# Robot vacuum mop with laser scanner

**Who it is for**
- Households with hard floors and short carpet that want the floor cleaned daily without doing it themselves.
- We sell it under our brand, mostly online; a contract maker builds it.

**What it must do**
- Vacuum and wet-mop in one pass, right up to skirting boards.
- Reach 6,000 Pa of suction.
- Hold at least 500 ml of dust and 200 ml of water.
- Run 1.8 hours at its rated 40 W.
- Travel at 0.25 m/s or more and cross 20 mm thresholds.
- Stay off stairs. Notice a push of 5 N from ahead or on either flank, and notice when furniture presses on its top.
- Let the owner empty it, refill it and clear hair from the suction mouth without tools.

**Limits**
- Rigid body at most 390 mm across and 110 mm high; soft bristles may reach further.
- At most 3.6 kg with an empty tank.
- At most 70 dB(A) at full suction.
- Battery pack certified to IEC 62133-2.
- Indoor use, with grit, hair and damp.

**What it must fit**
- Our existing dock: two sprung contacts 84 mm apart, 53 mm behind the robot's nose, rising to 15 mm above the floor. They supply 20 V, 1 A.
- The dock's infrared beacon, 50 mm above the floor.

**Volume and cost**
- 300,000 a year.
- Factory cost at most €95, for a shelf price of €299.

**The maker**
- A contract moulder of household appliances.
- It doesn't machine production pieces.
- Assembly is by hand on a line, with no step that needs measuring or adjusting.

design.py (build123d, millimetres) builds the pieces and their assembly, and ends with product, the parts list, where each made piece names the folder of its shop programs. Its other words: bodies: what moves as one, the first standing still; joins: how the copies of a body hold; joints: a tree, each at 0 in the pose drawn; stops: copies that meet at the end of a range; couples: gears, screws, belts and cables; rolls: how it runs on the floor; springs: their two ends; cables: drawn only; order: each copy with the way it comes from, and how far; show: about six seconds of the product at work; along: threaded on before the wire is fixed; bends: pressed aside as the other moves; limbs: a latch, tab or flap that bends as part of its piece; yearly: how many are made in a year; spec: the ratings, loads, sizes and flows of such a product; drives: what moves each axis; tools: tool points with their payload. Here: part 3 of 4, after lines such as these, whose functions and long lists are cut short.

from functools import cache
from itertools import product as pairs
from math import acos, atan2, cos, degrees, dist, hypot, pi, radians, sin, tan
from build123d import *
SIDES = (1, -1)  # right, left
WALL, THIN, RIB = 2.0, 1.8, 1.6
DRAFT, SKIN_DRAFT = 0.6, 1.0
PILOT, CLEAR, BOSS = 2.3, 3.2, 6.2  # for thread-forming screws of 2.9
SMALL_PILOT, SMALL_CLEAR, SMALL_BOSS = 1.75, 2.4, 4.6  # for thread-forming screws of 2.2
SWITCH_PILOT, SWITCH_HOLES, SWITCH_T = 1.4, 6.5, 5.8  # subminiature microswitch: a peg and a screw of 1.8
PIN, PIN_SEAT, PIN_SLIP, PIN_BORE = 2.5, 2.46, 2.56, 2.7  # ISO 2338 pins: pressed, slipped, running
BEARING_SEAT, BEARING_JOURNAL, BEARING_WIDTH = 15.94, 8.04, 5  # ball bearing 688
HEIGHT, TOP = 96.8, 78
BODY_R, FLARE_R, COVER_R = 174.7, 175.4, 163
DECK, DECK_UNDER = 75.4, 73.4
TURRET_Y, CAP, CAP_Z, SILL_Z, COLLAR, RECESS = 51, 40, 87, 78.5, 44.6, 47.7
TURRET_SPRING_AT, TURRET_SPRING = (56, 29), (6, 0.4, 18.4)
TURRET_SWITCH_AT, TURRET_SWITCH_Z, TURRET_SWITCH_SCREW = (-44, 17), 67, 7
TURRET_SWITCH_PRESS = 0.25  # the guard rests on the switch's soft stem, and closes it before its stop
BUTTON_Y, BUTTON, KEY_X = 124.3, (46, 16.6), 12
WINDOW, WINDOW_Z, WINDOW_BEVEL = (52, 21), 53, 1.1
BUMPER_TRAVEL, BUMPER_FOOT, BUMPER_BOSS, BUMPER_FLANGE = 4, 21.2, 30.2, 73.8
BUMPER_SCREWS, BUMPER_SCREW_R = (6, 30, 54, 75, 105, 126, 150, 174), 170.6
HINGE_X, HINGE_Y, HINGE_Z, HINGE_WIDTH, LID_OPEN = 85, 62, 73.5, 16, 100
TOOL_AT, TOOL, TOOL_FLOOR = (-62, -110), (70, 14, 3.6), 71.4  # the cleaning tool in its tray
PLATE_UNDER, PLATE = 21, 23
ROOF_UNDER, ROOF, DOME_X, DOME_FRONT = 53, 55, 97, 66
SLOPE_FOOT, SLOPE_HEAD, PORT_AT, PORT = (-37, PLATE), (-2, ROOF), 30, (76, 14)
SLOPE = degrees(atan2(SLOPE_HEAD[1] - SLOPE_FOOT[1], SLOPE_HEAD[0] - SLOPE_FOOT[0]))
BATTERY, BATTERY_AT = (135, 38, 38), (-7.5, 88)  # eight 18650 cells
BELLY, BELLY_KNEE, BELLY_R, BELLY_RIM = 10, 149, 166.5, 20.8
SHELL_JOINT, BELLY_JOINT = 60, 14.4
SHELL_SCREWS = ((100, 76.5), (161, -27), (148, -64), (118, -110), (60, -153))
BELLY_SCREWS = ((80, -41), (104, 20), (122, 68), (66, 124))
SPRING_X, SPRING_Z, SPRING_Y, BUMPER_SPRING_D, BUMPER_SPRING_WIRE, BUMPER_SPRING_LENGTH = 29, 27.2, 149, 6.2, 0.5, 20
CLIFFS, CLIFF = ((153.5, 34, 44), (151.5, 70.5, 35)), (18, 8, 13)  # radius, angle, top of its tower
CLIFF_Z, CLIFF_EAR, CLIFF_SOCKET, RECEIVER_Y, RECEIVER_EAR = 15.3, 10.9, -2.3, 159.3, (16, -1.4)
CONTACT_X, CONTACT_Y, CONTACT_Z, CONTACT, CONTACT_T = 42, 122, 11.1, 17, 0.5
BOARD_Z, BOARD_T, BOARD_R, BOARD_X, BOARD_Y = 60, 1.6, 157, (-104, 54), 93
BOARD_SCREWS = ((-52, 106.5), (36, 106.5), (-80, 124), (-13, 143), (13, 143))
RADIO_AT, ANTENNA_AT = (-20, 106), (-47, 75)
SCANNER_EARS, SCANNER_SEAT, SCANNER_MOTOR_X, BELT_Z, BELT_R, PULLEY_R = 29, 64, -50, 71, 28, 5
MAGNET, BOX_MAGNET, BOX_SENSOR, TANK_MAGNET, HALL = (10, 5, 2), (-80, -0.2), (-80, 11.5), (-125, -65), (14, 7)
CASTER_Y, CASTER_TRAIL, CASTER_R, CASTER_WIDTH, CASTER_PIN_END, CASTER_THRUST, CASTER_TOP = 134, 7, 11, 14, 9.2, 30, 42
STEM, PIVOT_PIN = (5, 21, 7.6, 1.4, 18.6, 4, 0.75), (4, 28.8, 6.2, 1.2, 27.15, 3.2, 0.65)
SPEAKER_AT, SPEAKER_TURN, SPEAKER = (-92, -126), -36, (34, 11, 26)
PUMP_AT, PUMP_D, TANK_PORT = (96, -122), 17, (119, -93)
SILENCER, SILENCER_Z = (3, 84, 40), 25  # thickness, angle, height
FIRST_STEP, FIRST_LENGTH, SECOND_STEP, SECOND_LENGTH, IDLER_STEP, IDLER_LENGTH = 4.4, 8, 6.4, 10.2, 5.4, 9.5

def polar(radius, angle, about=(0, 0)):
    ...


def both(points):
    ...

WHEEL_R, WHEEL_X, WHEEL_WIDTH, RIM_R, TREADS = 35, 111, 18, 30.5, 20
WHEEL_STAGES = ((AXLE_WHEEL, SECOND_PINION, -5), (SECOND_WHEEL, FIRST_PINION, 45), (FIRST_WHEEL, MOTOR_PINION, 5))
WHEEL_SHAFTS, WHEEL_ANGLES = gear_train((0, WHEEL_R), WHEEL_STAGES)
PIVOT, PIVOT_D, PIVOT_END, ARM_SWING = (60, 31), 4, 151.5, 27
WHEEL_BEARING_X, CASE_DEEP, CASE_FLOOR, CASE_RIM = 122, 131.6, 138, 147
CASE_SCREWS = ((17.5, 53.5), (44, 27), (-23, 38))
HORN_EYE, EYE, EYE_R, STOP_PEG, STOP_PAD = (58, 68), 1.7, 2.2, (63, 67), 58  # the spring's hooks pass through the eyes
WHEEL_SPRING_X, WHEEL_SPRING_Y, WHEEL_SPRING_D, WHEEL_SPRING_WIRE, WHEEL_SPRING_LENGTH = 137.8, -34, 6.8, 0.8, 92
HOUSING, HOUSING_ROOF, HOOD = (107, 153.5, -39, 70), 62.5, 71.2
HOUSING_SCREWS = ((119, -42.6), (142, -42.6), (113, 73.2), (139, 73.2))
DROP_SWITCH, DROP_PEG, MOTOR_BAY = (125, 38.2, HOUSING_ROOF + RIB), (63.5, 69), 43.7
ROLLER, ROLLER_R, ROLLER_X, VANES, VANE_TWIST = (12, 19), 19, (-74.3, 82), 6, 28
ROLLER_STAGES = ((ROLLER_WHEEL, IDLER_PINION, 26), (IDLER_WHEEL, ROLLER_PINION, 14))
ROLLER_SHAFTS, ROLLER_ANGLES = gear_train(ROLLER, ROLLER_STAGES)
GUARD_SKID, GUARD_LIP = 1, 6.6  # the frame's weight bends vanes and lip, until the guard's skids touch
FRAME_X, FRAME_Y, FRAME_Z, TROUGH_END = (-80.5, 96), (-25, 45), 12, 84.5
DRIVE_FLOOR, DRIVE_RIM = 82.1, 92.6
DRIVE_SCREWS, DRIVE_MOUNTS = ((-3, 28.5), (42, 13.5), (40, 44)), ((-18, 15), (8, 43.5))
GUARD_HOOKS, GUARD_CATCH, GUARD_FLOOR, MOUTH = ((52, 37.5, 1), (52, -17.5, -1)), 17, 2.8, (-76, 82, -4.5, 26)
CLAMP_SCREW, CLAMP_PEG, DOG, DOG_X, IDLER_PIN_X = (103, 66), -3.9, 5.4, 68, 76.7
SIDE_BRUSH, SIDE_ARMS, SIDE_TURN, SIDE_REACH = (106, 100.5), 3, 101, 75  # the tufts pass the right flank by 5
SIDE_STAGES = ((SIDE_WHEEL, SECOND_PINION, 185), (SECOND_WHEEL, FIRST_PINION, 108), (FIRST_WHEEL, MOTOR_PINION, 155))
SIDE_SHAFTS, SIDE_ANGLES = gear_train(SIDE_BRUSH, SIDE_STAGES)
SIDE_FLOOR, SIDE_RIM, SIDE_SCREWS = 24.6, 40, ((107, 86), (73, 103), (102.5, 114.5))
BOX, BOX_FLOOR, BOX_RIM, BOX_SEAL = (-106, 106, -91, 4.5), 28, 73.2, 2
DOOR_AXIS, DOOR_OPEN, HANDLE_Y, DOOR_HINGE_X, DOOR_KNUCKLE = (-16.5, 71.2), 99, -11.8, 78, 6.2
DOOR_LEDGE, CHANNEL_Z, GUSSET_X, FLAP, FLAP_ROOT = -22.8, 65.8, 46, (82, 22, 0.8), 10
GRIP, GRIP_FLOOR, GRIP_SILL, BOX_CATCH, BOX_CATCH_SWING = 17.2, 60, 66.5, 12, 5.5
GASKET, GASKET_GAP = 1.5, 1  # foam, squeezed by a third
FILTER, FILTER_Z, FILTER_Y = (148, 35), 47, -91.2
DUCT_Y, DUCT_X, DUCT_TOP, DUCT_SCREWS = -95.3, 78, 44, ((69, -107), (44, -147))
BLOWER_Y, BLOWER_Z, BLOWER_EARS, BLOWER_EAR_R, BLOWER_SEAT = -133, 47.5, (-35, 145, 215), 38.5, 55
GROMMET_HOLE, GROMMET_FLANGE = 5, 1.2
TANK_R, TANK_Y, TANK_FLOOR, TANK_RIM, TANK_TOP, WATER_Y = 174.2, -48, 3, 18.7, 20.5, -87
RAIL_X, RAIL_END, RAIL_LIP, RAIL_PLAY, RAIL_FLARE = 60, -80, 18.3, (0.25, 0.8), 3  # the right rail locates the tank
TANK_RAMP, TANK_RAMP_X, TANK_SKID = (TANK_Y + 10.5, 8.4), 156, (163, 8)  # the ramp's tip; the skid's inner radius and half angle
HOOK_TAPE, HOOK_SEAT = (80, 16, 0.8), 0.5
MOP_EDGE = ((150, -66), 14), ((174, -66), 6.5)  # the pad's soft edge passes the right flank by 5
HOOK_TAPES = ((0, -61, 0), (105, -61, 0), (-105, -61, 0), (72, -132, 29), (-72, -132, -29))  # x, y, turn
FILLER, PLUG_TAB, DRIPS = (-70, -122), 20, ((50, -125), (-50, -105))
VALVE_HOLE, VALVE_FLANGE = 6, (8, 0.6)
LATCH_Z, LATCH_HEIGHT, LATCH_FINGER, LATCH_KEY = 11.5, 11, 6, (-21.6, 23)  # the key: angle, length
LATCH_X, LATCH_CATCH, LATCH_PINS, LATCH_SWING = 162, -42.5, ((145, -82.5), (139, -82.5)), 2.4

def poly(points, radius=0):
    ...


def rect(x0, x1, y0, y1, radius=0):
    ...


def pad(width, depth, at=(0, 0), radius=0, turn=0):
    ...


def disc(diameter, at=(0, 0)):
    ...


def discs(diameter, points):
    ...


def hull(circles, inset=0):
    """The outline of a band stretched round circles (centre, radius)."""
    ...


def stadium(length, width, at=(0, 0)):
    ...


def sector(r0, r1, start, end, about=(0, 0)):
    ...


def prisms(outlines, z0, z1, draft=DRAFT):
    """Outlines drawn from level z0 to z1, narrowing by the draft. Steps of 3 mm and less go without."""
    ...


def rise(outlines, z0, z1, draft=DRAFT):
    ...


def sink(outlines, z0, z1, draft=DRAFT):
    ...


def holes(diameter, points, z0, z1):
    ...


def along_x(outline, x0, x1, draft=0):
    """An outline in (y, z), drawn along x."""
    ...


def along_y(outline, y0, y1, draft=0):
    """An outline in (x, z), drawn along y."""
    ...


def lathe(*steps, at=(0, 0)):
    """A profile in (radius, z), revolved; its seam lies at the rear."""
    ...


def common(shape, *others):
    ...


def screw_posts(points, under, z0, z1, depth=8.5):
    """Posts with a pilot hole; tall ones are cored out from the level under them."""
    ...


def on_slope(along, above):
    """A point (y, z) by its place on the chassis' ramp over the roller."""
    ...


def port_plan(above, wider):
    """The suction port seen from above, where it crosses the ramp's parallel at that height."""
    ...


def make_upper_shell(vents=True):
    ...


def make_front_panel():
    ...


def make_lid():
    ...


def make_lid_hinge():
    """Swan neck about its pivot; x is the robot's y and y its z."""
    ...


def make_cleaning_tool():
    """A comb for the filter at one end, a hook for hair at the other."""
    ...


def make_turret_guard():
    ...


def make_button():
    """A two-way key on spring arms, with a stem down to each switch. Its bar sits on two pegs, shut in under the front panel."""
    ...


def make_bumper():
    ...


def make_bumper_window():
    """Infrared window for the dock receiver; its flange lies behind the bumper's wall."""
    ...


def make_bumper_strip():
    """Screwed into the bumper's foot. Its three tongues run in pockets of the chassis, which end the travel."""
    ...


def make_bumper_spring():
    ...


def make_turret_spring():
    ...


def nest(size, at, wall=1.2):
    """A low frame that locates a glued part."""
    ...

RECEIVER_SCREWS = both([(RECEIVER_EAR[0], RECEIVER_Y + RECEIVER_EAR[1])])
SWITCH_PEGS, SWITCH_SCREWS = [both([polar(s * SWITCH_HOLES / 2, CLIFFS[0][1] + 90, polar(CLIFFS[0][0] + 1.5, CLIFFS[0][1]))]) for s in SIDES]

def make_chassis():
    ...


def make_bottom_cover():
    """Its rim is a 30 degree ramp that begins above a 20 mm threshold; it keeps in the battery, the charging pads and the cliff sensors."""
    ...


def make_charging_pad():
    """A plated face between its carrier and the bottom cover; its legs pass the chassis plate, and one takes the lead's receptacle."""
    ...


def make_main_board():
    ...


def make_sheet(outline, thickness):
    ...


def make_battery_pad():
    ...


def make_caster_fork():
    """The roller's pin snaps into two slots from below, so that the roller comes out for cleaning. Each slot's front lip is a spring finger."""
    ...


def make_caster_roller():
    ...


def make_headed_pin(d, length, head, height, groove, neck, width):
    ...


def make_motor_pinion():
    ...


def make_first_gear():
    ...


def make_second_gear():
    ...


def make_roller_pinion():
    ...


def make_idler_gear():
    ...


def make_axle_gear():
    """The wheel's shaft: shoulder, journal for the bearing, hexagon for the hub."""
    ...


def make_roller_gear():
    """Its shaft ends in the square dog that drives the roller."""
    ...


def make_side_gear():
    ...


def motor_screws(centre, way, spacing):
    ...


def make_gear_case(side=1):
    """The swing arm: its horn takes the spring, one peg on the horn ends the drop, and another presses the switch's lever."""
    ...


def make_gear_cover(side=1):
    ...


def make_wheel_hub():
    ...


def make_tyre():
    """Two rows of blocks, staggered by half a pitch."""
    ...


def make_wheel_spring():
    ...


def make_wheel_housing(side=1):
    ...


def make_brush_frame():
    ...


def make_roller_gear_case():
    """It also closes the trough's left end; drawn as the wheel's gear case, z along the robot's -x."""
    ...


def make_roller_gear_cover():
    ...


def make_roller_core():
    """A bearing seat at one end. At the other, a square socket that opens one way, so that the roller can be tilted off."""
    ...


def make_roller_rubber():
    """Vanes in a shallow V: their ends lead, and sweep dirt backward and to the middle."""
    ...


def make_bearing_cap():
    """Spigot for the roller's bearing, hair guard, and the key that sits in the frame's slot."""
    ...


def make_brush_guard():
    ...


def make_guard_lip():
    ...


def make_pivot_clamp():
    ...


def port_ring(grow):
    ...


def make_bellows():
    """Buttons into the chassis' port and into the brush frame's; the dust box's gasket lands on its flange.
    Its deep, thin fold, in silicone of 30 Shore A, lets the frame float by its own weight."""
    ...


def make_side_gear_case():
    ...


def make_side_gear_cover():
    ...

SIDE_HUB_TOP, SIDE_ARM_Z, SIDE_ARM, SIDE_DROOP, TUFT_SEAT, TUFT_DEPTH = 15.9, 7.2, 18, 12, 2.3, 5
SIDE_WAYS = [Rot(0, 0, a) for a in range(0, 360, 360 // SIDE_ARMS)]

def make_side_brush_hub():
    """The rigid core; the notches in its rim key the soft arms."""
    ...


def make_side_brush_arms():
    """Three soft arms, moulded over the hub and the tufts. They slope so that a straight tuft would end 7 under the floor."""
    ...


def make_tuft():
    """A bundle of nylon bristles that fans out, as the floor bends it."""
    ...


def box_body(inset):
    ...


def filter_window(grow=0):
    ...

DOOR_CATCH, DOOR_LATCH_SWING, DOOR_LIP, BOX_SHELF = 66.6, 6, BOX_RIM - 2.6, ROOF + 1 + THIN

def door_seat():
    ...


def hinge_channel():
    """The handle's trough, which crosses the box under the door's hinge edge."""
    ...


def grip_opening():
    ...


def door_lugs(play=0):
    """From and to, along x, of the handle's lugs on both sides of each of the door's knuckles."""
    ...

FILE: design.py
def make_dust_box():
    with BuildPart() as part:
        add(box_body(0))
        add(along_y(pad(FILTER[0] + 2, FILTER[1] + 0.6, (0, FILTER_Z), 2), FILTER_Y, FILTER_Y + 1.4))
        add(along_x(poly([(-90, DOOR_CATCH), (-91.8, DOOR_CATCH), (-91.8, DOOR_CATCH + 0.6), (-90, DOOR_CATCH + 3.6)]), -9, 9))
        add(box_body(THIN), mode=Mode.SUBTRACT)
        add(along_y(filter_window(), FILTER_Y - 1, FILTER_Y + 4), mode=Mode.SUBTRACT)
        sink(port_plan(BOX_SEAL + 0.5, 0), BOX_FLOOR + 3, ROOF + 5, 0)
        add(hinge_channel(), mode=Mode.SUBTRACT)
        sink(grip_opening(), BOX_RIM, GRIP_SILL)
        # Seat for the door's gasket, ribs under the filter, gussets under the handle, stops for the door, nest for the magnet
        sink(door_seat(), BOX_RIM, BOX_RIM - GASKET_GAP)
        rise([pad(1.2, 18, (x, FILTER_Y + 11.5)) for x in (-50, 0, 50)], BOX_FLOOR + THIN, FILTER_Z - FILTER[1] / 2 + 2.5)
        ribs = prisms([rect(s * GUSSET_X - 0.8, s * GUSSET_X + 0.8, DOOR_LEDGE - 0.1, BOX[3]) for s in SIDES], BOX_FLOOR + 12, CHANNEL_Z)
        ribs += prisms([rect(s * (BOX[1] - 4), s * BOX[1], -76.8, -75.2) for s in SIDES], BOX_FLOOR, DOOR_LIP, 0.5)
        ribs += prisms([pad(1.2, MAGNET[1], (BOX_MAGNET[0] + s * (MAGNET[0] + 1.5) / 2, BOX_MAGNET[1] + 0.6)) for s in SIDES], BOX_SHELF, BOX_SHELF + WALL)
        add([common(rib, box_body(THIN / 2)) for rib in ribs])
    return part.part


def make_box_handle():
    """The strip along the box's front. Its trough carries the door's hinges and, as a ledge, the door's edge and gasket.
    In the grip, a finger hooks under the bar."""
    x0, x1, _, y1 = BOX
    (y, z), top, floor = DOOR_AXIS, BOX_RIM + WALL, CHANNEL_Z + THIN
    with BuildPart() as part:
        rise(rect(x0, x1, -30, y1, 4) & rect(x0, x1, HANDLE_Y, 10), BOX_RIM, top)
        add(common(hinge_channel(), box_body(0)))
        add(common(*prisms(rect(-GRIP - THIN, GRIP + THIN, DOOR_LEDGE, y1), BOX_RIM, GRIP_FLOOR - THIN, SKIN_DRAFT), box_body(THIN)))
        lip = rect(x0 + 1.9, x1 - 1.9, -20, y1 - 1.9, 2.2) - rect(x0 + 3.1, x1 - 3.1, -30, y1 - 3.1, 1)
        rise(lip & rect(x0, x1, HANDLE_Y + 1, 10), BOX_RIM, BOX_RIM - 1.5)
        sink(rect(x0 - 1, x1 + 1, DOOR_LEDGE + THIN, HANDLE_Y), BOX_RIM, floor, SKIN_DRAFT)
        sink(rect(x0 - 1, x1 + 1, DOOR_LEDGE - 1, y), BOX_RIM, BOX_RIM - GASKET_GAP)
        sink(rect(-GRIP, GRIP, DOOR_LEDGE + THIN + 0.1, HANDLE_Y - 0.1), floor, GRIP_FLOOR + 0.2, SKIN_DRAFT)
        add(along_y(rect(-GRIP, GRIP, GRIP_FLOOR, top - 4), y1, HANDLE_Y - 0.3, DRAFT), mode=Mode.SUBTRACT)
        sink(grip_opening(), top, top - 4.3)
        lug = hull([(DOOR_AXIS, 3.2), ((y - 2.9, floor - 0.6), 0.5), ((HANDLE_Y, floor - 0.6), 0.5), ((HANDLE_Y, z + 1), 0.5)])
        add([common(along_x(lug, a - 9, a + 9), *prisms(rect(a, b, -30, 0), CHANNEL_Z, top)) for a, b in door_lugs()])
        add([along_x(disc(PIN_SEAT, DOOR_AXIS), s * (DOOR_HINGE_X - 8), s * x1) for s in SIDES], mode=Mode.SUBTRACT)
        sink([pad(80, 0.8, (s * 62, v)) for s in SIDES for v in (-7, -4, -1)], top, top - 0.3)
    return part.part


def make_box_door():
    x0, x1, y0, _ = BOX
    (y, z), top, hinges = DOOR_AXIS, BOX_RIM + WALL, (DOOR_HINGE_X, -DOOR_HINGE_X)
    with BuildPart() as part:
        plan = (rect(x0, x1, y0, 0, 4) & rect(x0, x1, y0, y + 2)) + rect(-12, 12, y0 - 2.6, y0 + 1)
        rise(plan - [rect(a, b, y - 3.6, 0) for a, b in door_lugs(0.3)], BOX_RIM, top)
        knuckle = hull([(DOOR_AXIS, 3), ((y - 3, BOX_RIM + 0.4), 0.4), ((y + 1.2, BOX_RIM + 0.4), 0.4)])
        add([common(along_x(knuckle, x - 9, x + 9), *prisms(pad(DOOR_KNUCKLE, 12, (x, y)), top, z - 4)) for x in hinges])
        add([along_x(disc(PIN_BORE, DOOR_AXIS), x - 4, x + 4) for x in hinges], mode=Mode.SUBTRACT)
        # Locating lip, finger recess, and a latch whose ramped back lets go when the door is lifted
        lip = rect(x0 + 2.2, x1 - 2.2, y0 + 2, 0, 2.2) - rect(x0 + 3.4, x1 - 3.4, y0 + 3.2, 10, 1)
        rise(lip & rect(x0, x1, y0, y - 8), BOX_RIM, DOOR_LIP)
        rise(rect(-24, 24, y0 + 3, y0 + 18, 3), BOX_RIM, BOX_RIM - 4, 3)
        sink(rect(-22.3, 22.3, y0 + 4.7, y0 + 16.3, 1.5), top, BOX_RIM - 2.3, 3)
        latch = [(-2.2, BOX_RIM), (-2.1, DOOR_CATCH - 1.7), (-1.2, DOOR_CATCH - 1.7), (-0.4, DOOR_CATCH - 0.6), (-0.4, DOOR_CATCH - 0.35),
                 (-1.1, DOOR_CATCH + 0.15), (-1.15, BOX_RIM)]
        add(common(along_x(poly([(y0 + u, v) for u, v in latch]), -9, 9), *prisms(rect(-6, 6, -99, -80), BOX_RIM, 60)))
        sink(rect(-6.2, 6.2, y0 - 1.15, y0 + 0.1), BOX_RIM, top)
    return part.part


def make_door_gasket():
    x0, x1, y0, _ = BOX
    return make_sheet((rect(x0, x1, y0, 0, 4) & door_seat()) - rect(x0 + 1.9, x1 - 1.9, y0 + 1.9, DOOR_LEDGE - 0.1, 2.1), GASKET)


def make_inlet_flap():
    """Glued along its upper edge; the air lifts it, and it falls shut over the inlet."""
    return make_sheet(pad(*FLAP[:2], (0, 3), 2), FLAP[2])


def make_inlet_gasket():
    return make_sheet(port_ring(4.4) - port_ring(0.9), GASKET)


def make_filter_gasket():
    return make_sheet(pad(*FILTER, radius=2) - pad(FILTER[0] - 10, FILTER[1] - 9, radius=2), 4)


def duct_plan(inset=0):
    right = [(DUCT_X - 10 - inset, DUCT_Y - 1 - inset / 2), (DUCT_X - 10 - inset, DUCT_Y - 5 + inset / 2), (26 - inset, BLOWER_Y + 8),
             (26 - inset, BLOWER_Y - 14), (13 - inset / 2, BLOWER_Y - 26.3 + inset)]
    return poly(right + [(-x, y) for x, y in right[::-1]])


def make_blower_duct():
    """Its front wall closes the dust box's well, with a lead-in for the filter's gasket; the chassis plate is its floor."""
    centre, top, foot, crown = (0, BLOWER_Y), DUCT_TOP + WALL, PLATE + GASKET_GAP, DECK_UNDER - 0.4
    ears = [polar(BLOWER_EAR_R, a, centre) for a in BLOWER_EARS]
    with BuildPart() as part:
        lugs = [hull([((x, y), 4), ((x * 0.55, y + 8), 5)]) for x, y in both(DUCT_SCREWS)] + [hull([(p, 4), (centre, 12)]) for p in ears]
        rise((duct_plan() + lugs) & rect(-99, 99, -180, DUCT_Y - 1), DUCT_TOP, top)
        rise(duct_plan(0.2) - (duct_plan(WALL + 0.2) + rect(-DUCT_X + 12.4, DUCT_X - 12.4, DUCT_Y - 4, 0)), DUCT_TOP, foot)
        wall = [(DUCT_Y - u, z) for u, z in ((0, foot), (2.5, foot), (2.8, DUCT_TOP + 1), (2.5, crown), (1.4, crown), (0, crown - 6))]
        add(common(along_x(poly(wall), -DUCT_X - 1, DUCT_X + 1), along_y(poly([(s * (DUCT_X - c), z) for s in SIDES for c, z in
            ((0.3, PLATE), (0, DUCT_TOP + 1), (0.4, DECK_UNDER))[::s]]), -100, -90)))
        add(along_y(rect(-DUCT_X + 13, DUCT_X - 13, FILTER_Z - FILTER[1] / 2 + 4, DUCT_TOP - 0.5, 2), DUCT_Y + 1, DUCT_Y - 3), mode=Mode.SUBTRACT)
        screw_posts(ears, DUCT_TOP, top, BLOWER_SEAT - GROMMET_FLANGE, 7.5)
        holes(32, [centre], DUCT_TOP, top)
        holes(CLEAR, both(DUCT_SCREWS), DUCT_TOP, top)
    return part.part


def make_duct_gasket():
    outline = duct_plan(-0.3) + rect(-DUCT_X + 0.3, DUCT_X - 0.3, DUCT_Y - 2.8, DUCT_Y)
    return make_sheet(outline - (duct_plan(3) & rect(-99, 99, -180, DUCT_Y - 2.8)), GASKET)


def make_blower_seal():
    return make_sheet(disc(46) - disc(34), 2.2)


def make_silencer():
    """A strip of open-cell foam that lines the grille, so that all of the exhaust passes through it."""
    thick, angle, height = SILENCER
    return make_sheet(sector(BODY_R - WALL - 0.1 - thick, BODY_R - WALL - 0.1, 270 - angle / 2, 270 + angle / 2), height)


# ---------------------------------------------------------------- water tank and mop


def tank_plan(inset=0, front=TANK_Y):
    return disc(2 * (TANK_R - inset)) & rect(-180, 180, -180, front - inset)


def tank_tray(inset):
    r, floor = TANK_R - inset, TANK_FLOOR + inset
    corner = polar(3 - inset, -45, (TANK_R - 3.4, TANK_FLOOR + 3)), (r - 0.4, TANK_FLOOR + 3)
    bowl = lathe((0, floor), (TANK_R - 3.4, floor), corner, (r, TANK_RIM), (0, TANK_RIM))
    plan = prisms(rect(-180, 180, -180, TANK_Y - inset), TANK_RIM, 0) if inset else prisms(rect(-180, 180, -180, TANK_Y + 0.2), 0, TANK_RIM)
    return common(bowl, *plan)


def at_keys(outline):
    """An outline in (round the rim, z), drawn through the rim at both latch buttons."""
    return [Rot(0, 0, a) * along_x(outline, TANK_R - 5, TANK_R + 3) for a in (LATCH_KEY[0], 180 - LATCH_KEY[0])]


def key_frame():
    return stadium(LATCH_KEY[1] + 1.6, LATCH_HEIGHT + 0.6, (0, LATCH_Z))


def latch_notches():
    """Where the latch buttons show in the rim, and where their fingers pass the front wall."""
    half = LATCH_KEY[1] / 2 + 0.8
    keys = at_keys(key_frame() + poly([(-half, LATCH_Z), (half, LATCH_Z), (half + 0.1, TANK_RIM), (-half - 0.1, TANK_RIM)]))
    return keys + prisms([rect(s * (LATCH_X - 4), s * (LATCH_X + 1), TANK_Y - 3, TANK_Y + 1) for s in SIDES], TANK_RIM, LATCH_Z - LATCH_FINGER / 2 - 0.3)


def rail_slot(side, play):
    """Its mouth is flared, so that it finds the rail."""
    inner, outer, mouth = RAIL_X - THIN - play, RAIL_X + play, TANK_Y + 0.1
    edge = [(inner, RAIL_END), (outer, RAIL_END), (outer, mouth - 10), (outer + RAIL_FLARE, mouth), (inner - RAIL_FLARE, mouth), (inner, mouth - 10)]
    return poly([(side * x, y) for x, y in edge])


def valve_seats(points, face, way):
    holes(VALVE_HOLE, points, face, face + way * THIN)
    holes(VALVE_FLANGE[0] + 0.1, points, face, face + way * VALVE_FLANGE[1])


def make_tank_base():
    floor = TANK_FLOOR + THIN
    with BuildPart() as part:
        add(tank_tray(0))
        add(tank_tray(THIN), mode=Mode.SUBTRACT)
        # A ramp in front rides up thresholds, and a skid guards the rear edge
        y, z = TANK_RAMP
        ramp = [(TANK_Y - 1, TANK_FLOOR), (TANK_Y + 0.2, TANK_FLOOR), (y, z), (y, z + 1), (y - 1.7, z + 1), (TANK_Y - 1, floor - 0.4)]
        add(along_x(poly(ramp), -TANK_RAMP_X, TANK_RAMP_X))
        rise(sector(TANK_SKID[0], TANK_R - 3.6, 270 - TANK_SKID[1], 270 + TANK_SKID[1]), TANK_FLOOR, TANK_FLOOR / 2, 45)
        # Bulkhead, baffles, latch pins, and seats of the drip valves and hook tapes
        rise(tank_plan(1.2, 0) & rect(-180, 180, WATER_Y - RIB, WATER_Y), floor, TANK_RIM)
        rise([pad(1.4, 36, (x, WATER_Y - 30)) for x in (-100, -22, 22, 100)], floor, TANK_RIM)
        rise(discs(4.4, both(LATCH_PINS)), floor, LATCH_Z - LATCH_HEIGHT / 2)
        holes(PIN_SEAT, both(LATCH_PINS), TANK_FLOOR + 0.9, TANK_RIM)
        valve_seats(DRIPS, TANK_FLOOR, 1)
        sink([pad(HOOK_TAPE[0] + 1, HOOK_TAPE[1] + 1, (x, y), 1, turn) for x, y, turn in HOOK_TAPES], TANK_FLOOR, TANK_FLOOR + HOOK_SEAT)
        add(latch_notches(), mode=Mode.SUBTRACT)
        rails = [rect(s * (RAIL_X - THIN - RAIL_FLARE - 1), s * (RAIL_X + RAIL_FLARE + 5), TANK_Y - 3, TANK_Y + 1) for s in SIDES]
        sink(rails, TANK_RIM, RAIL_LIP - WALL - 1)
    return part.part

def make_tank_top():
    scoop = (FILLER[0] + PLUG_TAB + 3, FILLER[1])
    with BuildPart() as part:
        rise(tank_plan(), TANK_RIM, TANK_TOP)
        # Its corners close the oval frames of the latch buttons
        corners = at_keys(rect(-LATCH_KEY[1] / 2 - 0.7, LATCH_KEY[1] / 2 + 0.7, LATCH_Z + 3, TANK_RIM) - key_frame())
        add([common(corner, tank_tray(0) - tank_tray(THIN)) for corner in corners])
        # Lip that locates it for welding, filler well with a finger scoop under the plug's tab, air port, magnet's nest and rail slots
        rise((tank_plan(THIN + 0.1, 0) - tank_plan(THIN + 1.3, 0)) & rect(-180, 180, -180, WATER_Y - 2), TANK_RIM, TANK_RIM - 1.5)
        rise(disc(26, FILLER), TANK_RIM, TANK_RIM - THIN)
        rise(pad(24, 21.6, scoop, 6), TANK_RIM, TANK_RIM - 6, 3)
        sink(disc(22.4, FILLER) + rect(FILLER[0], scoop[0], FILLER[1] - 5, FILLER[1] + 5), TANK_TOP, TANK_RIM)
        sink(pad(20.6, 18.2, scoop, 4.3), TANK_TOP, TANK_RIM - 6 + THIN, 3)
        holes(14, [FILLER], TANK_FLOOR, TANK_TOP)
        valve_seats([TANK_PORT], TANK_TOP, -1)
        rise(nest(MAGNET, TANK_MAGNET), TANK_RIM, TANK_RIM - MAGNET[2])
        sink([rail_slot(s, play) for s, play in zip(SIDES, RAIL_PLAY)], TANK_RIM, TANK_TOP)
        add(along_x(poly([(TANK_Y - 2, TANK_TOP), (TANK_Y, TANK_TOP - 1), (TANK_Y, TANK_TOP)]), -180, 180), mode=Mode.SUBTRACT)
    return part.part


def make_tank_latch():
    """A spring arm with the button, and a finger whose barb hooks behind the chassis' catch. The left one is turned over."""
    catch = LATCH_CATCH + 0.25
    finger = [(LATCH_X - 2, TANK_Y - 8), (LATCH_X, TANK_Y - 8), (LATCH_X, catch), (LATCH_X + 1.2, catch - 0.6), (LATCH_X + 1.2, catch),
              (LATCH_X - 0.8, catch + 3.6), (LATCH_X - 2, catch + 3.6)]
    (x, y), (angle, length) = LATCH_PINS[0], LATCH_KEY
    arm = rect(x - 1.4, x + 1.4, y, TANK_Y - 6) + rect(x, LATCH_X, TANK_Y - 8.8, TANK_Y - 6) + hull([(p, 2.9) for p in LATCH_PINS])
    with BuildPart() as part:
        for way in SIDES:
            rise(arm, 0, way * LATCH_HEIGHT / 2)
            rise(poly(finger), 0, way * LATCH_FINGER / 2)
        key = Rot(0, 0, angle) * along_x(stadium(length, LATCH_HEIGHT - 0.4), 160, 180)
        add(common(key, lathe((170.4, -9), (TANK_R - 0.6, -9), (TANK_R - 0.4, 0), (TANK_R - 0.6, 9), (170.4, 9), (170.2, 0))))
        for way in SIDES:
            sink(disc(20, polar(TANK_R + 8.4, angle + 1.7)), way * LATCH_HEIGHT / 2, 0)  # a hollow for the fingertip
        sink([disc(PIN - 0.06, LATCH_PINS[0]), stadium(PIN + 0.5, PIN_SEAT, LATCH_PINS[1])], -LATCH_HEIGHT, LATCH_HEIGHT, 0)
    return part.part


def make_tank_plug():
    """It is peeled out by its tab."""
    with BuildPart() as part:
        add(lathe((0, 1.6), (10.8, 1.6), (10.8, 0), (7.25, 0), (7.25, -THIN), (7.7, -THIN), (7.7, -2.4), (6.6, -4), (5.4, -4), (5.4, 0), (0, 0)))
        rise(hull([((6, 0), 4.2), ((PLUG_TAB - 3, 0), 4.4)]), 0, 1.6)
    return part.part


def make_port_seal():
    """A grommet in the chassis plate: a socket that grips the pump's 4 mm tube, and a lip that presses on the tank."""
    lip, stop, mouth = TANK_TOP - 0.8, PLATE + 1.5, PLATE + 9
    with BuildPart() as part:
        add(lathe((1, stop), (1.85, stop), (1.85, mouth - 1), (2.3, mouth), (3.4, mouth), (3.5, stop), (5, stop), (5, PLATE), (3.75, PLATE),
                  (3.75, PLATE_UNDER), (4.2, PLATE_UNDER), (3, lip), (1.6, lip), (1, PLATE)))
    return part.part


def make_mop_pad():
    """Its back clings to the hook tapes; the tank presses it 0.5 onto the floor. On the right a soft edge reaches the skirting."""
    outline = (tank_plan(3.5) & rect(-180, 180, 3 - TANK_SKID[0], 0)).face()
    return make_sheet(outline.fillet_2d(8, outline.vertices()) + hull(MOP_EDGE), TANK_FLOOR + 0.5)


# ---------------------------------------------------------------- bought parts


def make_screw(d, length, head, height):
    """Pan head with a cross recess."""
    with BuildPart() as part:
        tip = (0.1 * d, -length), (d / 2, -length + 0.8 * d)
        add(lathe((0, -length), *(tip if length > 5 else [(0.38 * d, -length), (d / 2, -length + 0.12 * d)]), (d / 2, 0), (head / 2, 0),
                  (head / 2, 0.55 * height), (0.32 * head, height), (0, height)))
        sink(pad(0.5 * head, 0.12 * head) + pad(0.12 * head, 0.5 * head), height, 0.45 * height)
    return part.part


def make_pin(d, length):
    with BuildPart() as part:
        add(lathe((0, 0), (0.4 * d, 0), (d / 2, 0.1 * d), (d / 2, length - 0.1 * d), (0.4 * d, length), (0, length)))
    return part.part


def make_ring(outside, bore, width):
    return make_sheet(disc(outside) - disc(bore), width)


def make_countersunk_screw(d, length, head):
    with BuildPart() as part:
        add(lathe((0, -length), (0.1 * d, -length), (d / 2, -length + 0.8 * d), (d / 2, (d - head) / 2), (head / 2, 0), (0, 0)))
        sink(pad(0.5 * head, 0.12 * head) + pad(0.12 * head, 0.5 * head), 0, -0.7)
    return part.part


def make_circlip(groove, outside, thickness):
    mouth = [(0, 0.425 * groove), (1.5 * groove, 0.75 * groove)]
    return make_sheet(disc(outside) - disc(groove) - poly(mouth + [(x, -y) for x, y in mouth[::-1]]), thickness)


def make_valve():
    """Buttons into a wall of 1.8, its flange flush with the outside."""
    r, (flange, height) = VALVE_HOLE / 2, VALVE_FLANGE
    with BuildPart() as part:
        add(lathe((0.4, 0), (flange / 2, 0), (flange / 2, height), (r + 0.3, height), (r + 0.3, THIN), (r + 0.7, THIN), (r - 0.6, THIN + 1), (0.4, THIN + 1)))
    return part.part


def make_motor_can(d, length, collar, shaft, encoder=False):
    """The front face lies at z = 0, and the can under it."""
    with BuildPart() as part:
        bore = shaft / 2 + 0.03
        add(lathe((bore, 1.5), (collar / 2, 1.5), (collar / 2, 0), (d / 2 - 0.6, 0), (d / 2, -0.6), (d / 2, -length),
                  (bore, -length), (bore, 2 - length), (d / 2 - 3.5, 2 - length), (d / 2 - 3.5, -3.5), (bore, -3.5)))
        if encoder:
            rise(disc(d - 1) - disc(6), -length, -length - 1.4)
            rise(pad(11, 3.5, (0, 8.8)), -length - 1.4, -length - 4.6, 0)
        else:
            rise([pad(2.8, 0.6, (s * (d / 2 - 3), 0), turn=90) for s in SIDES], -length, -length - 2.5)
    return part.part


def tapped(can, d, spacing):
    with BuildPart() as part:
        add(can)
        holes(d, [(0, s * spacing / 2) for s in SIDES], 0, -3.5)
    return part.part


def make_motor_rotor(d, length, shaft, reach, encoder=False):
    with BuildPart() as part:
        rise(disc(shaft), reach, -length - (4 if encoder else 0), 0)
        rise(disc(d - 7.8), -3.8, 2.3 - length, 0)
        if encoder:
            rise(disc(12), -length - 2, -length - 4)
    return part.part


LEVER_Y, LEVER_T, LEVER_LENGTH, LEVER_ANGLE = 5.6, 0.15, 11.6, 20


def make_switch():
    """Subminiature microswitch, lying on its side; the lever faces +y."""
    with BuildPart() as part:
        rise(rect(-6.4, 6.4, -1.5, 5), 0, SWITCH_T, 0)
        rise([pad(0.9, 3.5, (x, -3.2)) for x in (-5, 0, 5)], 2.6, 3.1)
        rise(rect(-6.4, -4, 5, 5.9), 0.4, 5.4, 0)
        sink(rect(-6.2, -4, LEVER_Y - LEVER_T, LEVER_Y), 0.9, 4.9, 0)
        holes(2, [(s * SWITCH_HOLES / 2, 0) for s in SIDES], 0, SWITCH_T)
    return part.part


def make_switch_lever():
    """A leaf whose root is held in the switch."""
    back = [(-6.2, LEVER_Y), (-4, LEVER_Y), polar(LEVER_LENGTH, LEVER_ANGLE, (-4, LEVER_Y))]
    with BuildPart() as part:
        rise(poly(back + [(x, y - LEVER_T) for x, y in back[::-1]]), 0.9, 4.9, 0)
    return part.part


def make_turret_switch():
    """A tact switch on its own small board."""
    with BuildPart() as part:
        rise(rect(-4.5, 4.5, -6, TURRET_SWITCH_SCREW + 3, 1), 0, 1.2)
        rise(pad(6, 6), 1.2, 3.4)
        holes(5.3, [(0, 0)], 2.4, 3)
        holes(4.6, [(0, 0)], 3, 3.4)
        holes(SMALL_CLEAR, [(0, TURRET_SWITCH_SCREW)], 0, 1.2)
        holes(1.4, [(0, -4.6)], 0, 1.2)
    return part.part


def make_turret_switch_dome():
    with BuildPart() as part:
        rise(disc(5.2), 2.4, 3)
        rise(disc(4.6), 3, DECK_UNDER - TURRET_SWITCH_Z + TURRET_SWITCH_PRESS, 10)
    return part.part


def make_hall_sensor():
    with BuildPart() as part:
        rise(pad(*HALL), 0, 1.2)
        rise(pad(2.9, 1.6, (0, -2)), 1.2, 2.3)
        rise(pad(5.5, 3.4, (3.5, 1.4)), 1.2, 5.2, 0)
    return part.part


def make_grommet():
    r, flange = GROMMET_HOLE / 2 + 0.05, GROMMET_FLANGE
    with BuildPart() as part:
        add(lathe((CLEAR / 2, -flange), (3.4, -flange), (3.4, 0), (r, 0), (r, WALL), (3.4, WALL), (3.4, WALL + flange), (CLEAR / 2, WALL + flange)))
    return part.part


def make_cliff_sensor():
    """The lead plugs into the socket on its top."""
    with BuildPart() as part:
        rise(pad(CLIFF[0] + 0.1, CLIFF[1] + 0.1), 0, CLIFF[2], 0)
        rise(pad(7.5, 3.2, (0, -CLIFF_SOCKET)), CLIFF[2], CLIFF[2] + 4, 0)
        rise(pad(2 * CLIFF_EAR + 2.4, 3.6), PLATE_UNDER - CLIFF_Z - RIB, PLATE_UNDER - CLIFF_Z)
        sink([pad(6, 5, (s * 4.2, 0), 1) for s in SIDES], 0, 0.6)
    return part.part


def make_dock_receiver():
    with BuildPart() as part:
        rise(rect(-13, 13, -4, 4, 1), 0, 10, 0)
        rise(hull([(p, 2.4) for p in both([RECEIVER_EAR])]), 0, WALL)
        holes(SMALL_CLEAR, both([RECEIVER_EAR]), 0, WALL)
        add([along_y(disc(4.6, (x, 5)), 4, 5.5) for x in (-8, 0, 8)])
    return part.part


def make_battery():
    """The lead plugs into a keyed socket on its left end, at the bay's mouth, and is long enough to do so with the pack outside."""
    with BuildPart() as part:
        rise(pad(9, 9, (-BATTERY[0] / 2 - 4, -8)), 2.5, 11.5, 0)
        add(along_x(pad(BATTERY[1], BATTERY[2], (0, BATTERY[2] / 2), 8), -BATTERY[0] / 2, BATTERY[0] / 2))
    return part.part


def make_scanner_base():
    ears = [(x * SCANNER_EARS, y * SCANNER_EARS) for x, y in pairs(SIDES, SIDES)]
    motor = (SCANNER_MOTOR_X, 0)
    with BuildPart() as part:
        rise(disc(66), ROOF + 2, SCANNER_SEAT + 2, 0)
        rise(hull([(p, 4.5) for p in ears]), SCANNER_SEAT, SCANNER_SEAT + 2)
        rise(hull([(motor, 12.4), ((-32, 0), 14)]) - disc(59), SCANNER_SEAT + 2, BELT_Z - 1.8, 0)
        rise(disc(24.4, motor), ROOF + 0.6, SCANNER_SEAT + 2, 0)
        rise(disc(16), SCANNER_SEAT + 2, BELT_Z + 4, 0)
        rise(pad(10, 5, (14, 31)), ROOF + 3, SCANNER_SEAT - 1, 0)
        holes(2.06, [motor], BELT_Z, ROOF + 3)
        holes(CLEAR, ears, SCANNER_SEAT, SCANNER_SEAT + 2)
    return part.part


def groove(radius):
    return (radius + 1, BELT_Z - 1.3), (radius + 1, BELT_Z - 0.8), (radius, BELT_Z - 0.7), (radius, BELT_Z + 0.7), (radius + 1, BELT_Z + 0.8)


def make_scanner_head():
    """The turning drum, with the laser's and the detector's eyes."""
    top, foot = HEIGHT - WALL - 2.5, SCANNER_SEAT + 2.2
    with BuildPart() as part:
        add(lathe((8.05, foot), (BELT_R - 1, foot), (BELT_R - 1, BELT_Z - 1.3), *groove(BELT_R), (BELT_R + 2, BELT_Z + 3), (BELT_R + 2, top - 1),
                  (BELT_R + 1, top), (0, top), (0, BELT_Z + 4.1), (8.05, BELT_Z + 4.1)))
        add([Rot(0, 0, 75) * along_y(disc(d, (x, (SILL_Z + CAP_Z) / 2)), 22, 32) for x, d in ((-11, 6), (10, 8))], mode=Mode.SUBTRACT)
    return part.part


def make_scanner_pulley():
    with BuildPart() as part:
        add(lathe((0, ROOF + 3.2), (1, ROOF + 3.2), (1, BELT_Z - 1.3), *groove(PULLEY_R), (PULLEY_R + 1, BELT_Z + 1.3), (0, BELT_Z + 1.3)))
    return part.part


def make_scanner_belt():
    wheels = [((0, 0), BELT_R), ((SCANNER_MOTOR_X, 0), PULLEY_R)]
    return make_sheet(hull(wheels, -1.2) - hull(wheels), 1.2)


def make_blower_housing():
    """Volute with its inlet below and its outlet toward +x; motor and driver on its back."""
    ears = [polar(BLOWER_EAR_R, a) for a in BLOWER_EARS]
    seat = BLOWER_SEAT - BLOWER_Z
    with BuildPart() as part:
        rise(disc(66, (0, -1)) + rect(0, 42, -2, 20), 0, 18, 0)
        rise([hull([(p, 4.4), (polar(31, a), 5)]) for p, a in zip(ears, BLOWER_EARS)], seat, seat + WALL)
        sink(disc(62.6, (0, -1)) + rect(0, 43, -0.4, 18.4), RIB, 18 - RIB, 0)
        rise(disc(34), 18, 22, 0)
        rise(pad(30, 30, radius=6) + pad(10, 10, (-19, 0)), 22, 23.2)
        rise(pad(5, 9, (-21, 0)), 18.5, 22, 0)
        holes(30, [(0, 0)], 0, RIB)
        holes(3.06, [(0, 0)], 16, 21.5)
        holes(GROMMET_HOLE, ears, seat, seat + WALL)
    return part.part


def make_blower_impeller():
    with BuildPart() as part:
        rise(disc(52), 14.2, 15.4)
        rise([sector(17, 17.9, a + 20, a + 85, polar(11.5, a)) & disc(52) for a in range(0, 360, 40)], 14.2, 3, 0)
        rise(disc(9), 14.2, 8, 15)
        rise(disc(3), 15.4, 21.4, 0)
    return part.part


def make_pump():
    with BuildPart() as part:
        rise(disc(PUMP_D - 0.21), 0, 20, 0)
        rise(pad(PUMP_D, PUMP_D, radius=5), 20, 36, 0)
        add(along_y(disc(3, (0, 32)), 8, 14))
    return part.part


def make_speaker():
    with BuildPart() as part:
        rise(pad(SPEAKER[0] + 0.08, SPEAKER[1] + 0.08, radius=1), 0, SPEAKER[2], 0)
        add(along_y(stadium(28, 15, (0, 16)), -SPEAKER[1] / 2, -SPEAKER[1] / 2 + 1), mode=Mode.SUBTRACT)
    return part.part


def make_filter():
    """Pleated medium and mesh prefilter in one frame; the clean side lies at z = 0."""
    panes = [pad(44, 12.2, (x, y)) for x in (-46, 0, 46) for y in (-6.9, 6.9)]
    with BuildPart() as part:
        rise(pad(*FILTER, radius=2), 0, 1.4)
        rise(pad(FILTER[0] - 7.94, FILTER[1] - 4.94, radius=2), 1.4, 21, 0)
        sink(panes, 0, 1.6)
        add([along_y(poly([(x + u, 1.6), (x + u + 1.3, 5), (x + u + 2.6, 1.6)]), -13, 13) for x in (-46, 0, 46) for u in range(-21, 20, 3)],
            mode=Mode.SUBTRACT)
    return part.part


# ---------------------------------------------------------------- places

DOWN = Rot(180, 0, 0)


def shaft(centre, level, angle=0, side=1):
    """On an axis along x through (y, z); the piece's z points to that side."""
    return Plane.YZ.location * Location((*centre, side * level), angle) * (DOWN if side < 0 else Location())


def upright(point, z, angle=0):
    return Location((*point[:2], z), angle)


def wheel_shaft(k, level, side, turn=0):
    return shaft(WHEEL_SHAFTS[k], level, WHEEL_ANGLES[k] + turn, side)


def roller_shaft(k, level):
    return shaft(ROLLER_SHAFTS[k], level, ROLLER_ANGLES[k], -1)


def side_shaft(k, z):
    return upright(SIDE_SHAFTS[k], z, SIDE_ANGLES[k] + SIDE_TURN * SIDE_RATES[k])


def rates(stages):
    """Turns of each shaft for one turn of the output."""
    turns = [1]
    for (_, wheel, _), (_, pinion, _), _ in stages:
        turns.append(-turns[-1] * wheel / pinion)
    return turns


SIDE_RATES = rates(SIDE_STAGES)
SWITCHES = [upright(polar(CLIFFS[0][0] + 1.5, a), CLIFFS[0][2], a - 90) for a in (CLIFFS[0][1], 180 - CLIFFS[0][1])]
SWITCHES += [upright(p, DROP_SWITCH[2]) for p in both([DROP_SWITCH])]
SWITCHES[1::2] = [place * Location((0, 0, SWITCH_T), (0, 180, 0)) for place in SWITCHES[1::2]]  # the left ones are turned over
SCANNER_SCREWS = [(x * SCANNER_EARS, TURRET_Y + y * SCANNER_EARS) for x, y in pairs(SIDES, SIDES)]
BLOWER_SCREWS = [polar(BLOWER_EAR_R, a, (0, BLOWER_Y)) for a in BLOWER_EARS]
SECOND_X, FIRST_X, MOTOR_X = CASE_DEEP + 0.3, CASE_FLOOR + 0.4, CASE_FLOOR - RIB
SECOND_Z, FIRST_Z, SIDE_MOTOR_Z = SIDE_FLOOR + 0.5, SIDE_FLOOR + SECOND_STEP + 0.5, SIDE_RIM + RIB

if __name__ == "__main__":
    screw, small_screw, switch_screw = make_screw(2.9, 9.5, 5.5, 2.4), make_screw(2.2, 6.5, 4.2, 1.8), make_screw(1.8, 10, 3.2, 1.4)
    flush_screw, pivot_pin, pivot_clip = make_countersunk_screw(2.2, 6.5, 3.8), make_headed_pin(*PIVOT_PIN), make_circlip(3.2, 7, 0.6)
    m3, m25, m2 = make_screw(3, 5, 5.6, 2.4), make_screw(2.5, 4, 5, 2.1), make_screw(2, 4, 4, 1.6)
    short_pin, long_pin, caster_pin = make_pin(PIN, 14), make_pin(PIN, 18), make_pin(PIN, 18)
    inner_ring, outer_ring = make_ring(10.6, 8, BEARING_WIDTH), make_ring(16, 10.7, BEARING_WIDTH)
    pinion, first_gear, second_gear, axle_gear = make_motor_pinion(), make_first_gear(), make_second_gear(), make_axle_gear()
    hub, tyre, wheel_spring, bumper_spring = make_wheel_hub(), make_tyre(), make_wheel_spring(), make_bumper_spring()
    wheel_motor, wheel_rotor = tapped(make_motor_can(24.4, 30.8, 6.2, 2, True), 3, 17), make_motor_rotor(24.4, 30.8, 2, 10.2, True)
    hinge, clamp, tuft, latch, contact = make_lid_hinge(), make_pivot_clamp(), make_tuft(), make_tank_latch(), make_charging_pad()
    switch, bumper_lever, drop_lever, turret_spring = make_switch(), make_switch_lever(), make_switch_lever(), make_turret_spring()
    cliff_sensor, valve, hall_sensor, grommet = make_cliff_sensor(), make_valve(), make_hall_sensor(), make_grommet()
    magnet, hook_tape = make_sheet(pad(*MAGNET[:2]), MAGNET[2]), make_sheet(pad(*HOOK_TAPE[:2]), HOOK_TAPE[2])
    bearings = [shaft(WHEEL_SHAFTS[0], WHEEL_BEARING_X, 0, s) for s in SIDES]
    bearings += [shaft(ROLLER, 76.3, 0, -1), shaft(ROLLER, ROLLER_X[1] - BEARING_WIDTH)]
    across, scanner, blower = Plane.YZ.location, Pos(0, TURRET_Y), Pos(0, BLOWER_Y, BLOWER_Z)
    forward, roller, port = Rot(-90, 0, 0), shaft(ROLLER, 0), Pos(0, *on_slope(PORT_AT, 0)) * Rot(SLOPE, 0, 0)
    assembly = Compound(children=[
        make_chassis(),  # Chassis-1
        make_upper_shell(),  # Upper shell-1
        make_bottom_cover(),  # Bottom cover-1
        make_front_panel(),  # Front panel-1
        make_lid(),  # Lid-1
        *[shaft((HINGE_Y, HINGE_Z), s * HINGE_X) * hinge for s in SIDES],  # Lid hinge
        make_turret_guard(),  # Turret guard-1
        *[upright(p, ROOF) * turret_spring for p in both([TURRET_SPRING_AT])],  # Turret spring
        Pos(0, BUTTON_Y) * make_button(),  # Button-1
        upright(TOOL_AT, TOOL_FLOOR) * make_cleaning_tool(),  # Cleaning tool-1
        make_bumper(),  # Bumper-1
        make_bumper_window(),  # Bumper window-1
        make_bumper_strip(),  # Bumper strip-1
        *[Pos(s * SPRING_X, SPRING_Y, SPRING_Z) * forward * bumper_spring for s in SIDES],  # Bumper spring
        *[upright(polar(BUMPER_SCREW_R, a), BUMPER_FOOT + 0.1) * DOWN * flush_screw for a in BUMPER_SCREWS],  # Strip screw
        *[upright(p, SHELL_JOINT - THIN) * DOWN * screw for p in both(SHELL_SCREWS)],  # Shell screw
        *[upright(p, BELLY_JOINT - THIN) * DOWN * screw for p in both(BELLY_SCREWS)],  # Cover screw
        # Wheel modules
        make_wheel_housing(1),  # Right wheel housing-1
        make_wheel_housing(-1),  # Left wheel housing-1
        across * make_gear_case(1),  # Right gear case-1
        across * make_gear_case(-1),  # Left gear case-1
        across * make_gear_cover(1),  # Right gear cover-1
        across * make_gear_cover(-1),  # Left gear cover-1
        *[shaft(WHEEL_SHAFTS[3], MOTOR_X, WHEEL_STAGES[2][2] + 90 - 90 * s, s) * wheel_motor for s in SIDES],  # Wheel motor
        *[wheel_shaft(3, MOTOR_X, s) * wheel_rotor for s in SIDES],  # Wheel motor rotor
        *[wheel_shaft(3, FIRST_X + FIRST_STEP - 0.3, s) * pinion for s in SIDES],  # Motor pinion
        *[wheel_shaft(2, FIRST_X, s) * first_gear for s in SIDES],  # First gear
        *[wheel_shaft(1, SECOND_X, s) * second_gear for s in SIDES],  # Second gear
        *[wheel_shaft(0, CASE_DEEP + 0.7, s) * axle_gear for s in SIDES],  # Axle gear
        *[wheel_shaft(0, WHEEL_X, s) * hub for s in SIDES],  # Wheel hub
        *[wheel_shaft(0, WHEEL_X, s) * tyre for s in SIDES],  # Tyre
        *[wheel_shaft(0, WHEEL_X + 3.3, s) * DOWN * screw for s in SIDES],  # Hub screw
        *[wheel_shaft(1, CASE_DEEP - 2.6, s) * long_pin for s in SIDES],  # Long pin
        *[wheel_shaft(k, x, s) * short_pin for k, x in ((2, CASE_FLOOR - 3.2), (0, CASE_RIM - 13.6)) for s in SIDES],  # Short pin
        *[shaft(PIVOT, HOUSING[1], 0, s) * DOWN * pivot_pin for s in SIDES],  # Pivot pin
        *[shaft(PIVOT, HOUSING[1] - PIVOT_PIN[4] - 0.62, 90, s) * pivot_clip for s in SIDES],  # Pivot clip
        *[shaft(p, MOTOR_X + WALL, 0, s) * m3 for s in SIDES for p in motor_screws(WHEEL_SHAFTS[3], WHEEL_STAGES[2][2], 17)],  # Wheel motor screw
        *[shaft(p, CASE_RIM + RIB, 0, s) * small_screw for s in SIDES for p in CASE_SCREWS],  # Case screw
        *[Pos(s * WHEEL_SPRING_X, WHEEL_SPRING_Y, HORN_EYE[1]) * forward * wheel_spring for s in SIDES],  # Wheel spring
        *[upright(p, PLATE_UNDER) * DOWN * screw for p in both(HOUSING_SCREWS)],  # Housing screw
        *[place * inner_ring for place in bearings],  # Bearing inner ring
        *[place * outer_ring for place in bearings],  # Bearing outer ring
        # Caster
        Pos(0, CASTER_Y) * make_caster_fork(),  # Caster fork-1
        Pos(0, CASTER_Y, 23.6) * make_headed_pin(*STEM),  # Caster stem-1
        Pos(0, CASTER_Y, CASTER_TOP + 0.22) * Rot(0, 0, 90) * make_circlip(4, 9, 0.7),  # Caster clip-1
        shaft((CASTER_Y - CASTER_TRAIL, CASTER_R), 0) * make_caster_roller(),  # Caster roller-1
        shaft((CASTER_Y - CASTER_TRAIL, CASTER_R), -9) * caster_pin,  # Caster pin-1
        # Roller module
        make_brush_frame(),  # Brush frame-1
        across * make_roller_gear_case(),  # Roller gear case-1
        across * make_roller_gear_cover(),  # Roller gear cover-1
        shaft(ROLLER_SHAFTS[2], -FRAME_X[0], ROLLER_STAGES[1][2], -1) * tapped(make_motor_can(27.7, 38, 10, 2.3), 2.5, 16),  # Roller motor-1
        roller_shaft(2, -FRAME_X[0]) * make_motor_rotor(27.7, 38, 2.3, 11.8),  # Roller motor rotor-1
        roller_shaft(2, DRIVE_FLOOR + 5.4) * make_roller_pinion(),  # Roller pinion-1
        roller_shaft(1, DRIVE_FLOOR + 0.4) * make_idler_gear(),  # Idler gear-1
        roller_shaft(0, DRIVE_FLOOR + 0.4) * make_roller_gear(),  # Roller gear-1
        roller_shaft(1, IDLER_PIN_X) * long_pin,  # Long pin-3
        roller_shaft(0, DRIVE_RIM + RIB - 13.4) * short_pin,  # Short pin-5
        *[shaft(p, DRIVE_FLOOR, 0, -1) * m25 for p in motor_screws(ROLLER_SHAFTS[2], ROLLER_STAGES[1][2], 16)],  # Roller motor screw
        *[shaft(p, DRIVE_RIM + RIB, 0, -1) * small_screw for p in DRIVE_SCREWS],  # Drive screw
        *[shaft(p, DRIVE_FLOOR, 0, -1) * small_screw for p in DRIVE_MOUNTS],  # Drive screw
        roller * make_roller_core(),  # Roller core-1
        roller * make_roller_rubber(),  # Roller rubber-1
        roller * make_bearing_cap(),  # Bearing cap-1
        make_brush_guard(),  # Brush guard-1
        Pos((MOUTH[0] + MOUTH[1]) / 2, MOUTH[2], GUARD_LIP / 2) * forward * make_guard_lip(),  # Guard lip-1
        *[upright(p, PLATE_UNDER - WALL) * clamp for p in both([CLAMP_SCREW])],  # Pivot clamp
        *[upright(p, PLATE_UNDER - WALL) * DOWN * small_screw for p in both([CLAMP_SCREW])],  # Clamp screw
        port * make_bellows(),  # Bellows-1
        # Side brush
        make_side_gear_case(),  # Side gear case-1
        make_side_gear_cover(),  # Side gear cover-1
        upright(SIDE_SHAFTS[3], SIDE_MOTOR_Z, SIDE_STAGES[2][2]) * DOWN * tapped(make_motor_can(32, 19.5, 6.2, 2), 2, 17),  # Side motor-1
        side_shaft(3, SIDE_MOTOR_Z) * DOWN * make_motor_rotor(32, 19.5, 2, 6.2),  # Side motor rotor-1
        side_shaft(3, FIRST_Z + FIRST_STEP - 0.3) * pinion,  # Motor pinion-3
        side_shaft(2, FIRST_Z) * first_gear,  # First gear-3
        side_shaft(1, SECOND_Z) * second_gear,  # Second gear-3
        side_shaft(0, SIDE_FLOOR + 0.6) * make_side_gear(),  # Side gear-1
        side_shaft(0, SIDE_FLOOR - 8) * make_ring(11, 8, 8),  # Side bush-1
        side_shaft(1, PLATE + 0.3) * long_pin,  # Long pin-4
        side_shaft(2, SIDE_MOTOR_Z - 14.2) * short_pin,  # Short pin-6
        *[upright(p, SIDE_RIM) * DOWN * m2 for p in motor_screws(SIDE_SHAFTS[3], SIDE_STAGES[2][2], 17)],  # Side motor screw
        *[upright(p, SIDE_MOTOR_Z) * small_screw for p in SIDE_SCREWS],  # Side case screw
        *[upright(p, PLATE_UNDER) * DOWN * small_screw for p in SIDE_SCREWS],  # Side case screw
        side_shaft(0, 0) * make_side_brush_hub(),  # Side brush hub-1
        side_shaft(0, 0) * make_side_brush_arms(),  # Side brush arms-1
        *[side_shaft(0, 0) * way * tuft for way in SIDE_WAYS],  # Side brush tuft
        side_shaft(0, SIDE_HUB_TOP - 7.3) * DOWN * small_screw,  # Side brush screw-1
        # Dust box and air path
        make_dust_box(),  # Dust box-1
        make_box_handle(),  # Box handle-1
        make_box_door(),  # Box door-1
        Pos(0, 0, BOX_RIM - GASKET) * make_door_gasket(),  # Door gasket-1
        *[shaft(DOOR_AXIS, s * DOOR_HINGE_X - 7) * short_pin for s in SIDES],  # Door pin
        port * Pos(0, 0, BOX_SEAL + THIN) * make_inlet_flap(),  # Inlet flap-1

        upright(BOX_MAGNET, BOX_SHELF) * magnet,  # Magnet-1
        port * Pos(0, 0, BOX_SEAL - GASKET) * make_inlet_gasket(),  # Inlet gasket-1
        Pos(0, FILTER_Y - 1.4, FILTER_Z) * forward * make_filter(),  # Filter-1
        Pos(0, FILTER_Y - 5.4, FILTER_Z) * forward * make_filter_gasket(),  # Filter gasket-1
        make_blower_duct(),  # Blower duct-1
        Pos(0, 0, PLATE + GASKET_GAP - GASKET) * make_duct_gasket(),  # Duct gasket-1
        *[upright(p, DUCT_TOP + WALL) * screw for p in both(DUCT_SCREWS)],  # Duct screw
        Pos(0, BLOWER_Y, DUCT_TOP + WALL) * make_blower_seal(),  # Blower seal-1
        blower * make_blower_housing(),  # Blower-1
        blower * make_blower_impeller(),  # Blower impeller-1
        *[upright(p, BLOWER_SEAT) * grommet for p in BLOWER_SCREWS],  # Blower grommet
        *[upright(p, BLOWER_SEAT + WALL + GROMMET_FLANGE) * screw for p in BLOWER_SCREWS],  # Blower screw
        Pos(0, 0, SILENCER_Z) * make_silencer(),  # Silencer-1
        # Water
        make_tank_base(),  # Tank base-1
        make_tank_top(),  # Tank top-1
        *[Pos(0, 0, LATCH_Z) * Rot(0, a, 0) * latch for a in (0, 180)],  # Tank latch
        *[upright(p, TANK_FLOOR + 0.9) * short_pin for p in both(LATCH_PINS)],  # Short pin
        upright(FILLER, TANK_RIM) * make_tank_plug(),  # Tank plug-1
        *[upright(p, TANK_FLOOR) * valve for p in DRIPS],  # Drip valve
        upright(TANK_PORT, TANK_TOP) * DOWN * valve,  # Air valve-1
        upright(TANK_MAGNET, TANK_RIM - MAGNET[2]) * magnet,  # Magnet-2
        *[upright(p, TANK_FLOOR + HOOK_SEAT - HOOK_TAPE[2], p[2]) * hook_tape for p in HOOK_TAPES],  # Hook tape
        make_mop_pad(),  # Mop pad-1
        upright(TANK_PORT, 0) * make_port_seal(),  # Port seal-1
        upright(PUMP_AT, PLATE, -43) * make_pump(),  # Pump-1
        # Scanner and electrics
        scanner * make_scanner_base(),  # Scanner base-1
        scanner * make_scanner_head(),  # Scanner head-1
        Pos(SCANNER_MOTOR_X, TURRET_Y) * make_scanner_pulley(),  # Scanner pulley-1
        Pos(0, TURRET_Y, BELT_Z - 0.6) * make_scanner_belt(),  # Scanner belt-1
        *[upright(p, SCANNER_SEAT + 2) * screw for p in SCANNER_SCREWS],  # Scanner screw
        Pos(0, 0, BOARD_Z) * make_main_board(),  # Main board-1
        *[upright(p, BOARD_Z + BOARD_T) * screw for p in BOARD_SCREWS],  # Board screw
        upright(BATTERY_AT, BELLY + WALL) * make_battery(),  # Battery-1
        upright(BATTERY_AT, BELLY + WALL + BATTERY[2]) * make_battery_pad(),  # Battery pad-1
        *[upright(p, CONTACT_Z) * contact for p in both([(CONTACT_X, CONTACT_Y)])],  # Charging pad
        *[upright(polar(r, t), CLIFF_Z, t + 90) * cliff_sensor for r, a, _ in CLIFFS for t in (a, 180 - a)],  # Cliff sensor
        *[place * switch for place in SWITCHES],  # Microswitch
        *[place * bumper_lever for place in SWITCHES[:2]],  # Bumper switch lever
        *[place * drop_lever for place in SWITCHES[2:]],  # Drop switch lever
        *[upright(p, CLIFFS[0][2] + SWITCH_T) * switch_screw for p in SWITCH_SCREWS],  # Switch screw
        *[upright(p, DROP_SWITCH[2] + SWITCH_T) * switch_screw for p in both([(DROP_SWITCH[0] + SWITCH_HOLES / 2, DROP_SWITCH[1])])],  # Switch screw
        upright(TURRET_SWITCH_AT, TURRET_SWITCH_Z) * make_turret_switch(),  # Turret switch-1
        upright(TURRET_SWITCH_AT, TURRET_SWITCH_Z) * make_turret_switch_dome(),  # Turret switch dome-1
        upright(TURRET_SWITCH_AT, TURRET_SWITCH_Z + 1.2) * Pos(0, TURRET_SWITCH_SCREW) * small_screw,  # Turret switch screw-1
        *[upright(p, z) * hall_sensor for p, z in ((BOX_SENSOR, ROOF), (TANK_MAGNET, PLATE))],  # Hall sensor
        Pos(0, RECEIVER_Y, WINDOW_Z - 5) * make_dock_receiver(),  # Dock receiver-1
        *[upright(p, WINDOW_Z - 5 + WALL) * small_screw for p in RECEIVER_SCREWS],  # Receiver screw
        upright(SPEAKER_AT, PLATE, SPEAKER_TURN) * make_speaker(),  # Speaker-1
        upright(ANTENNA_AT, ROOF) * make_sheet(pad(24, 8, radius=1), 0.4),  # Antenna-1
    ])
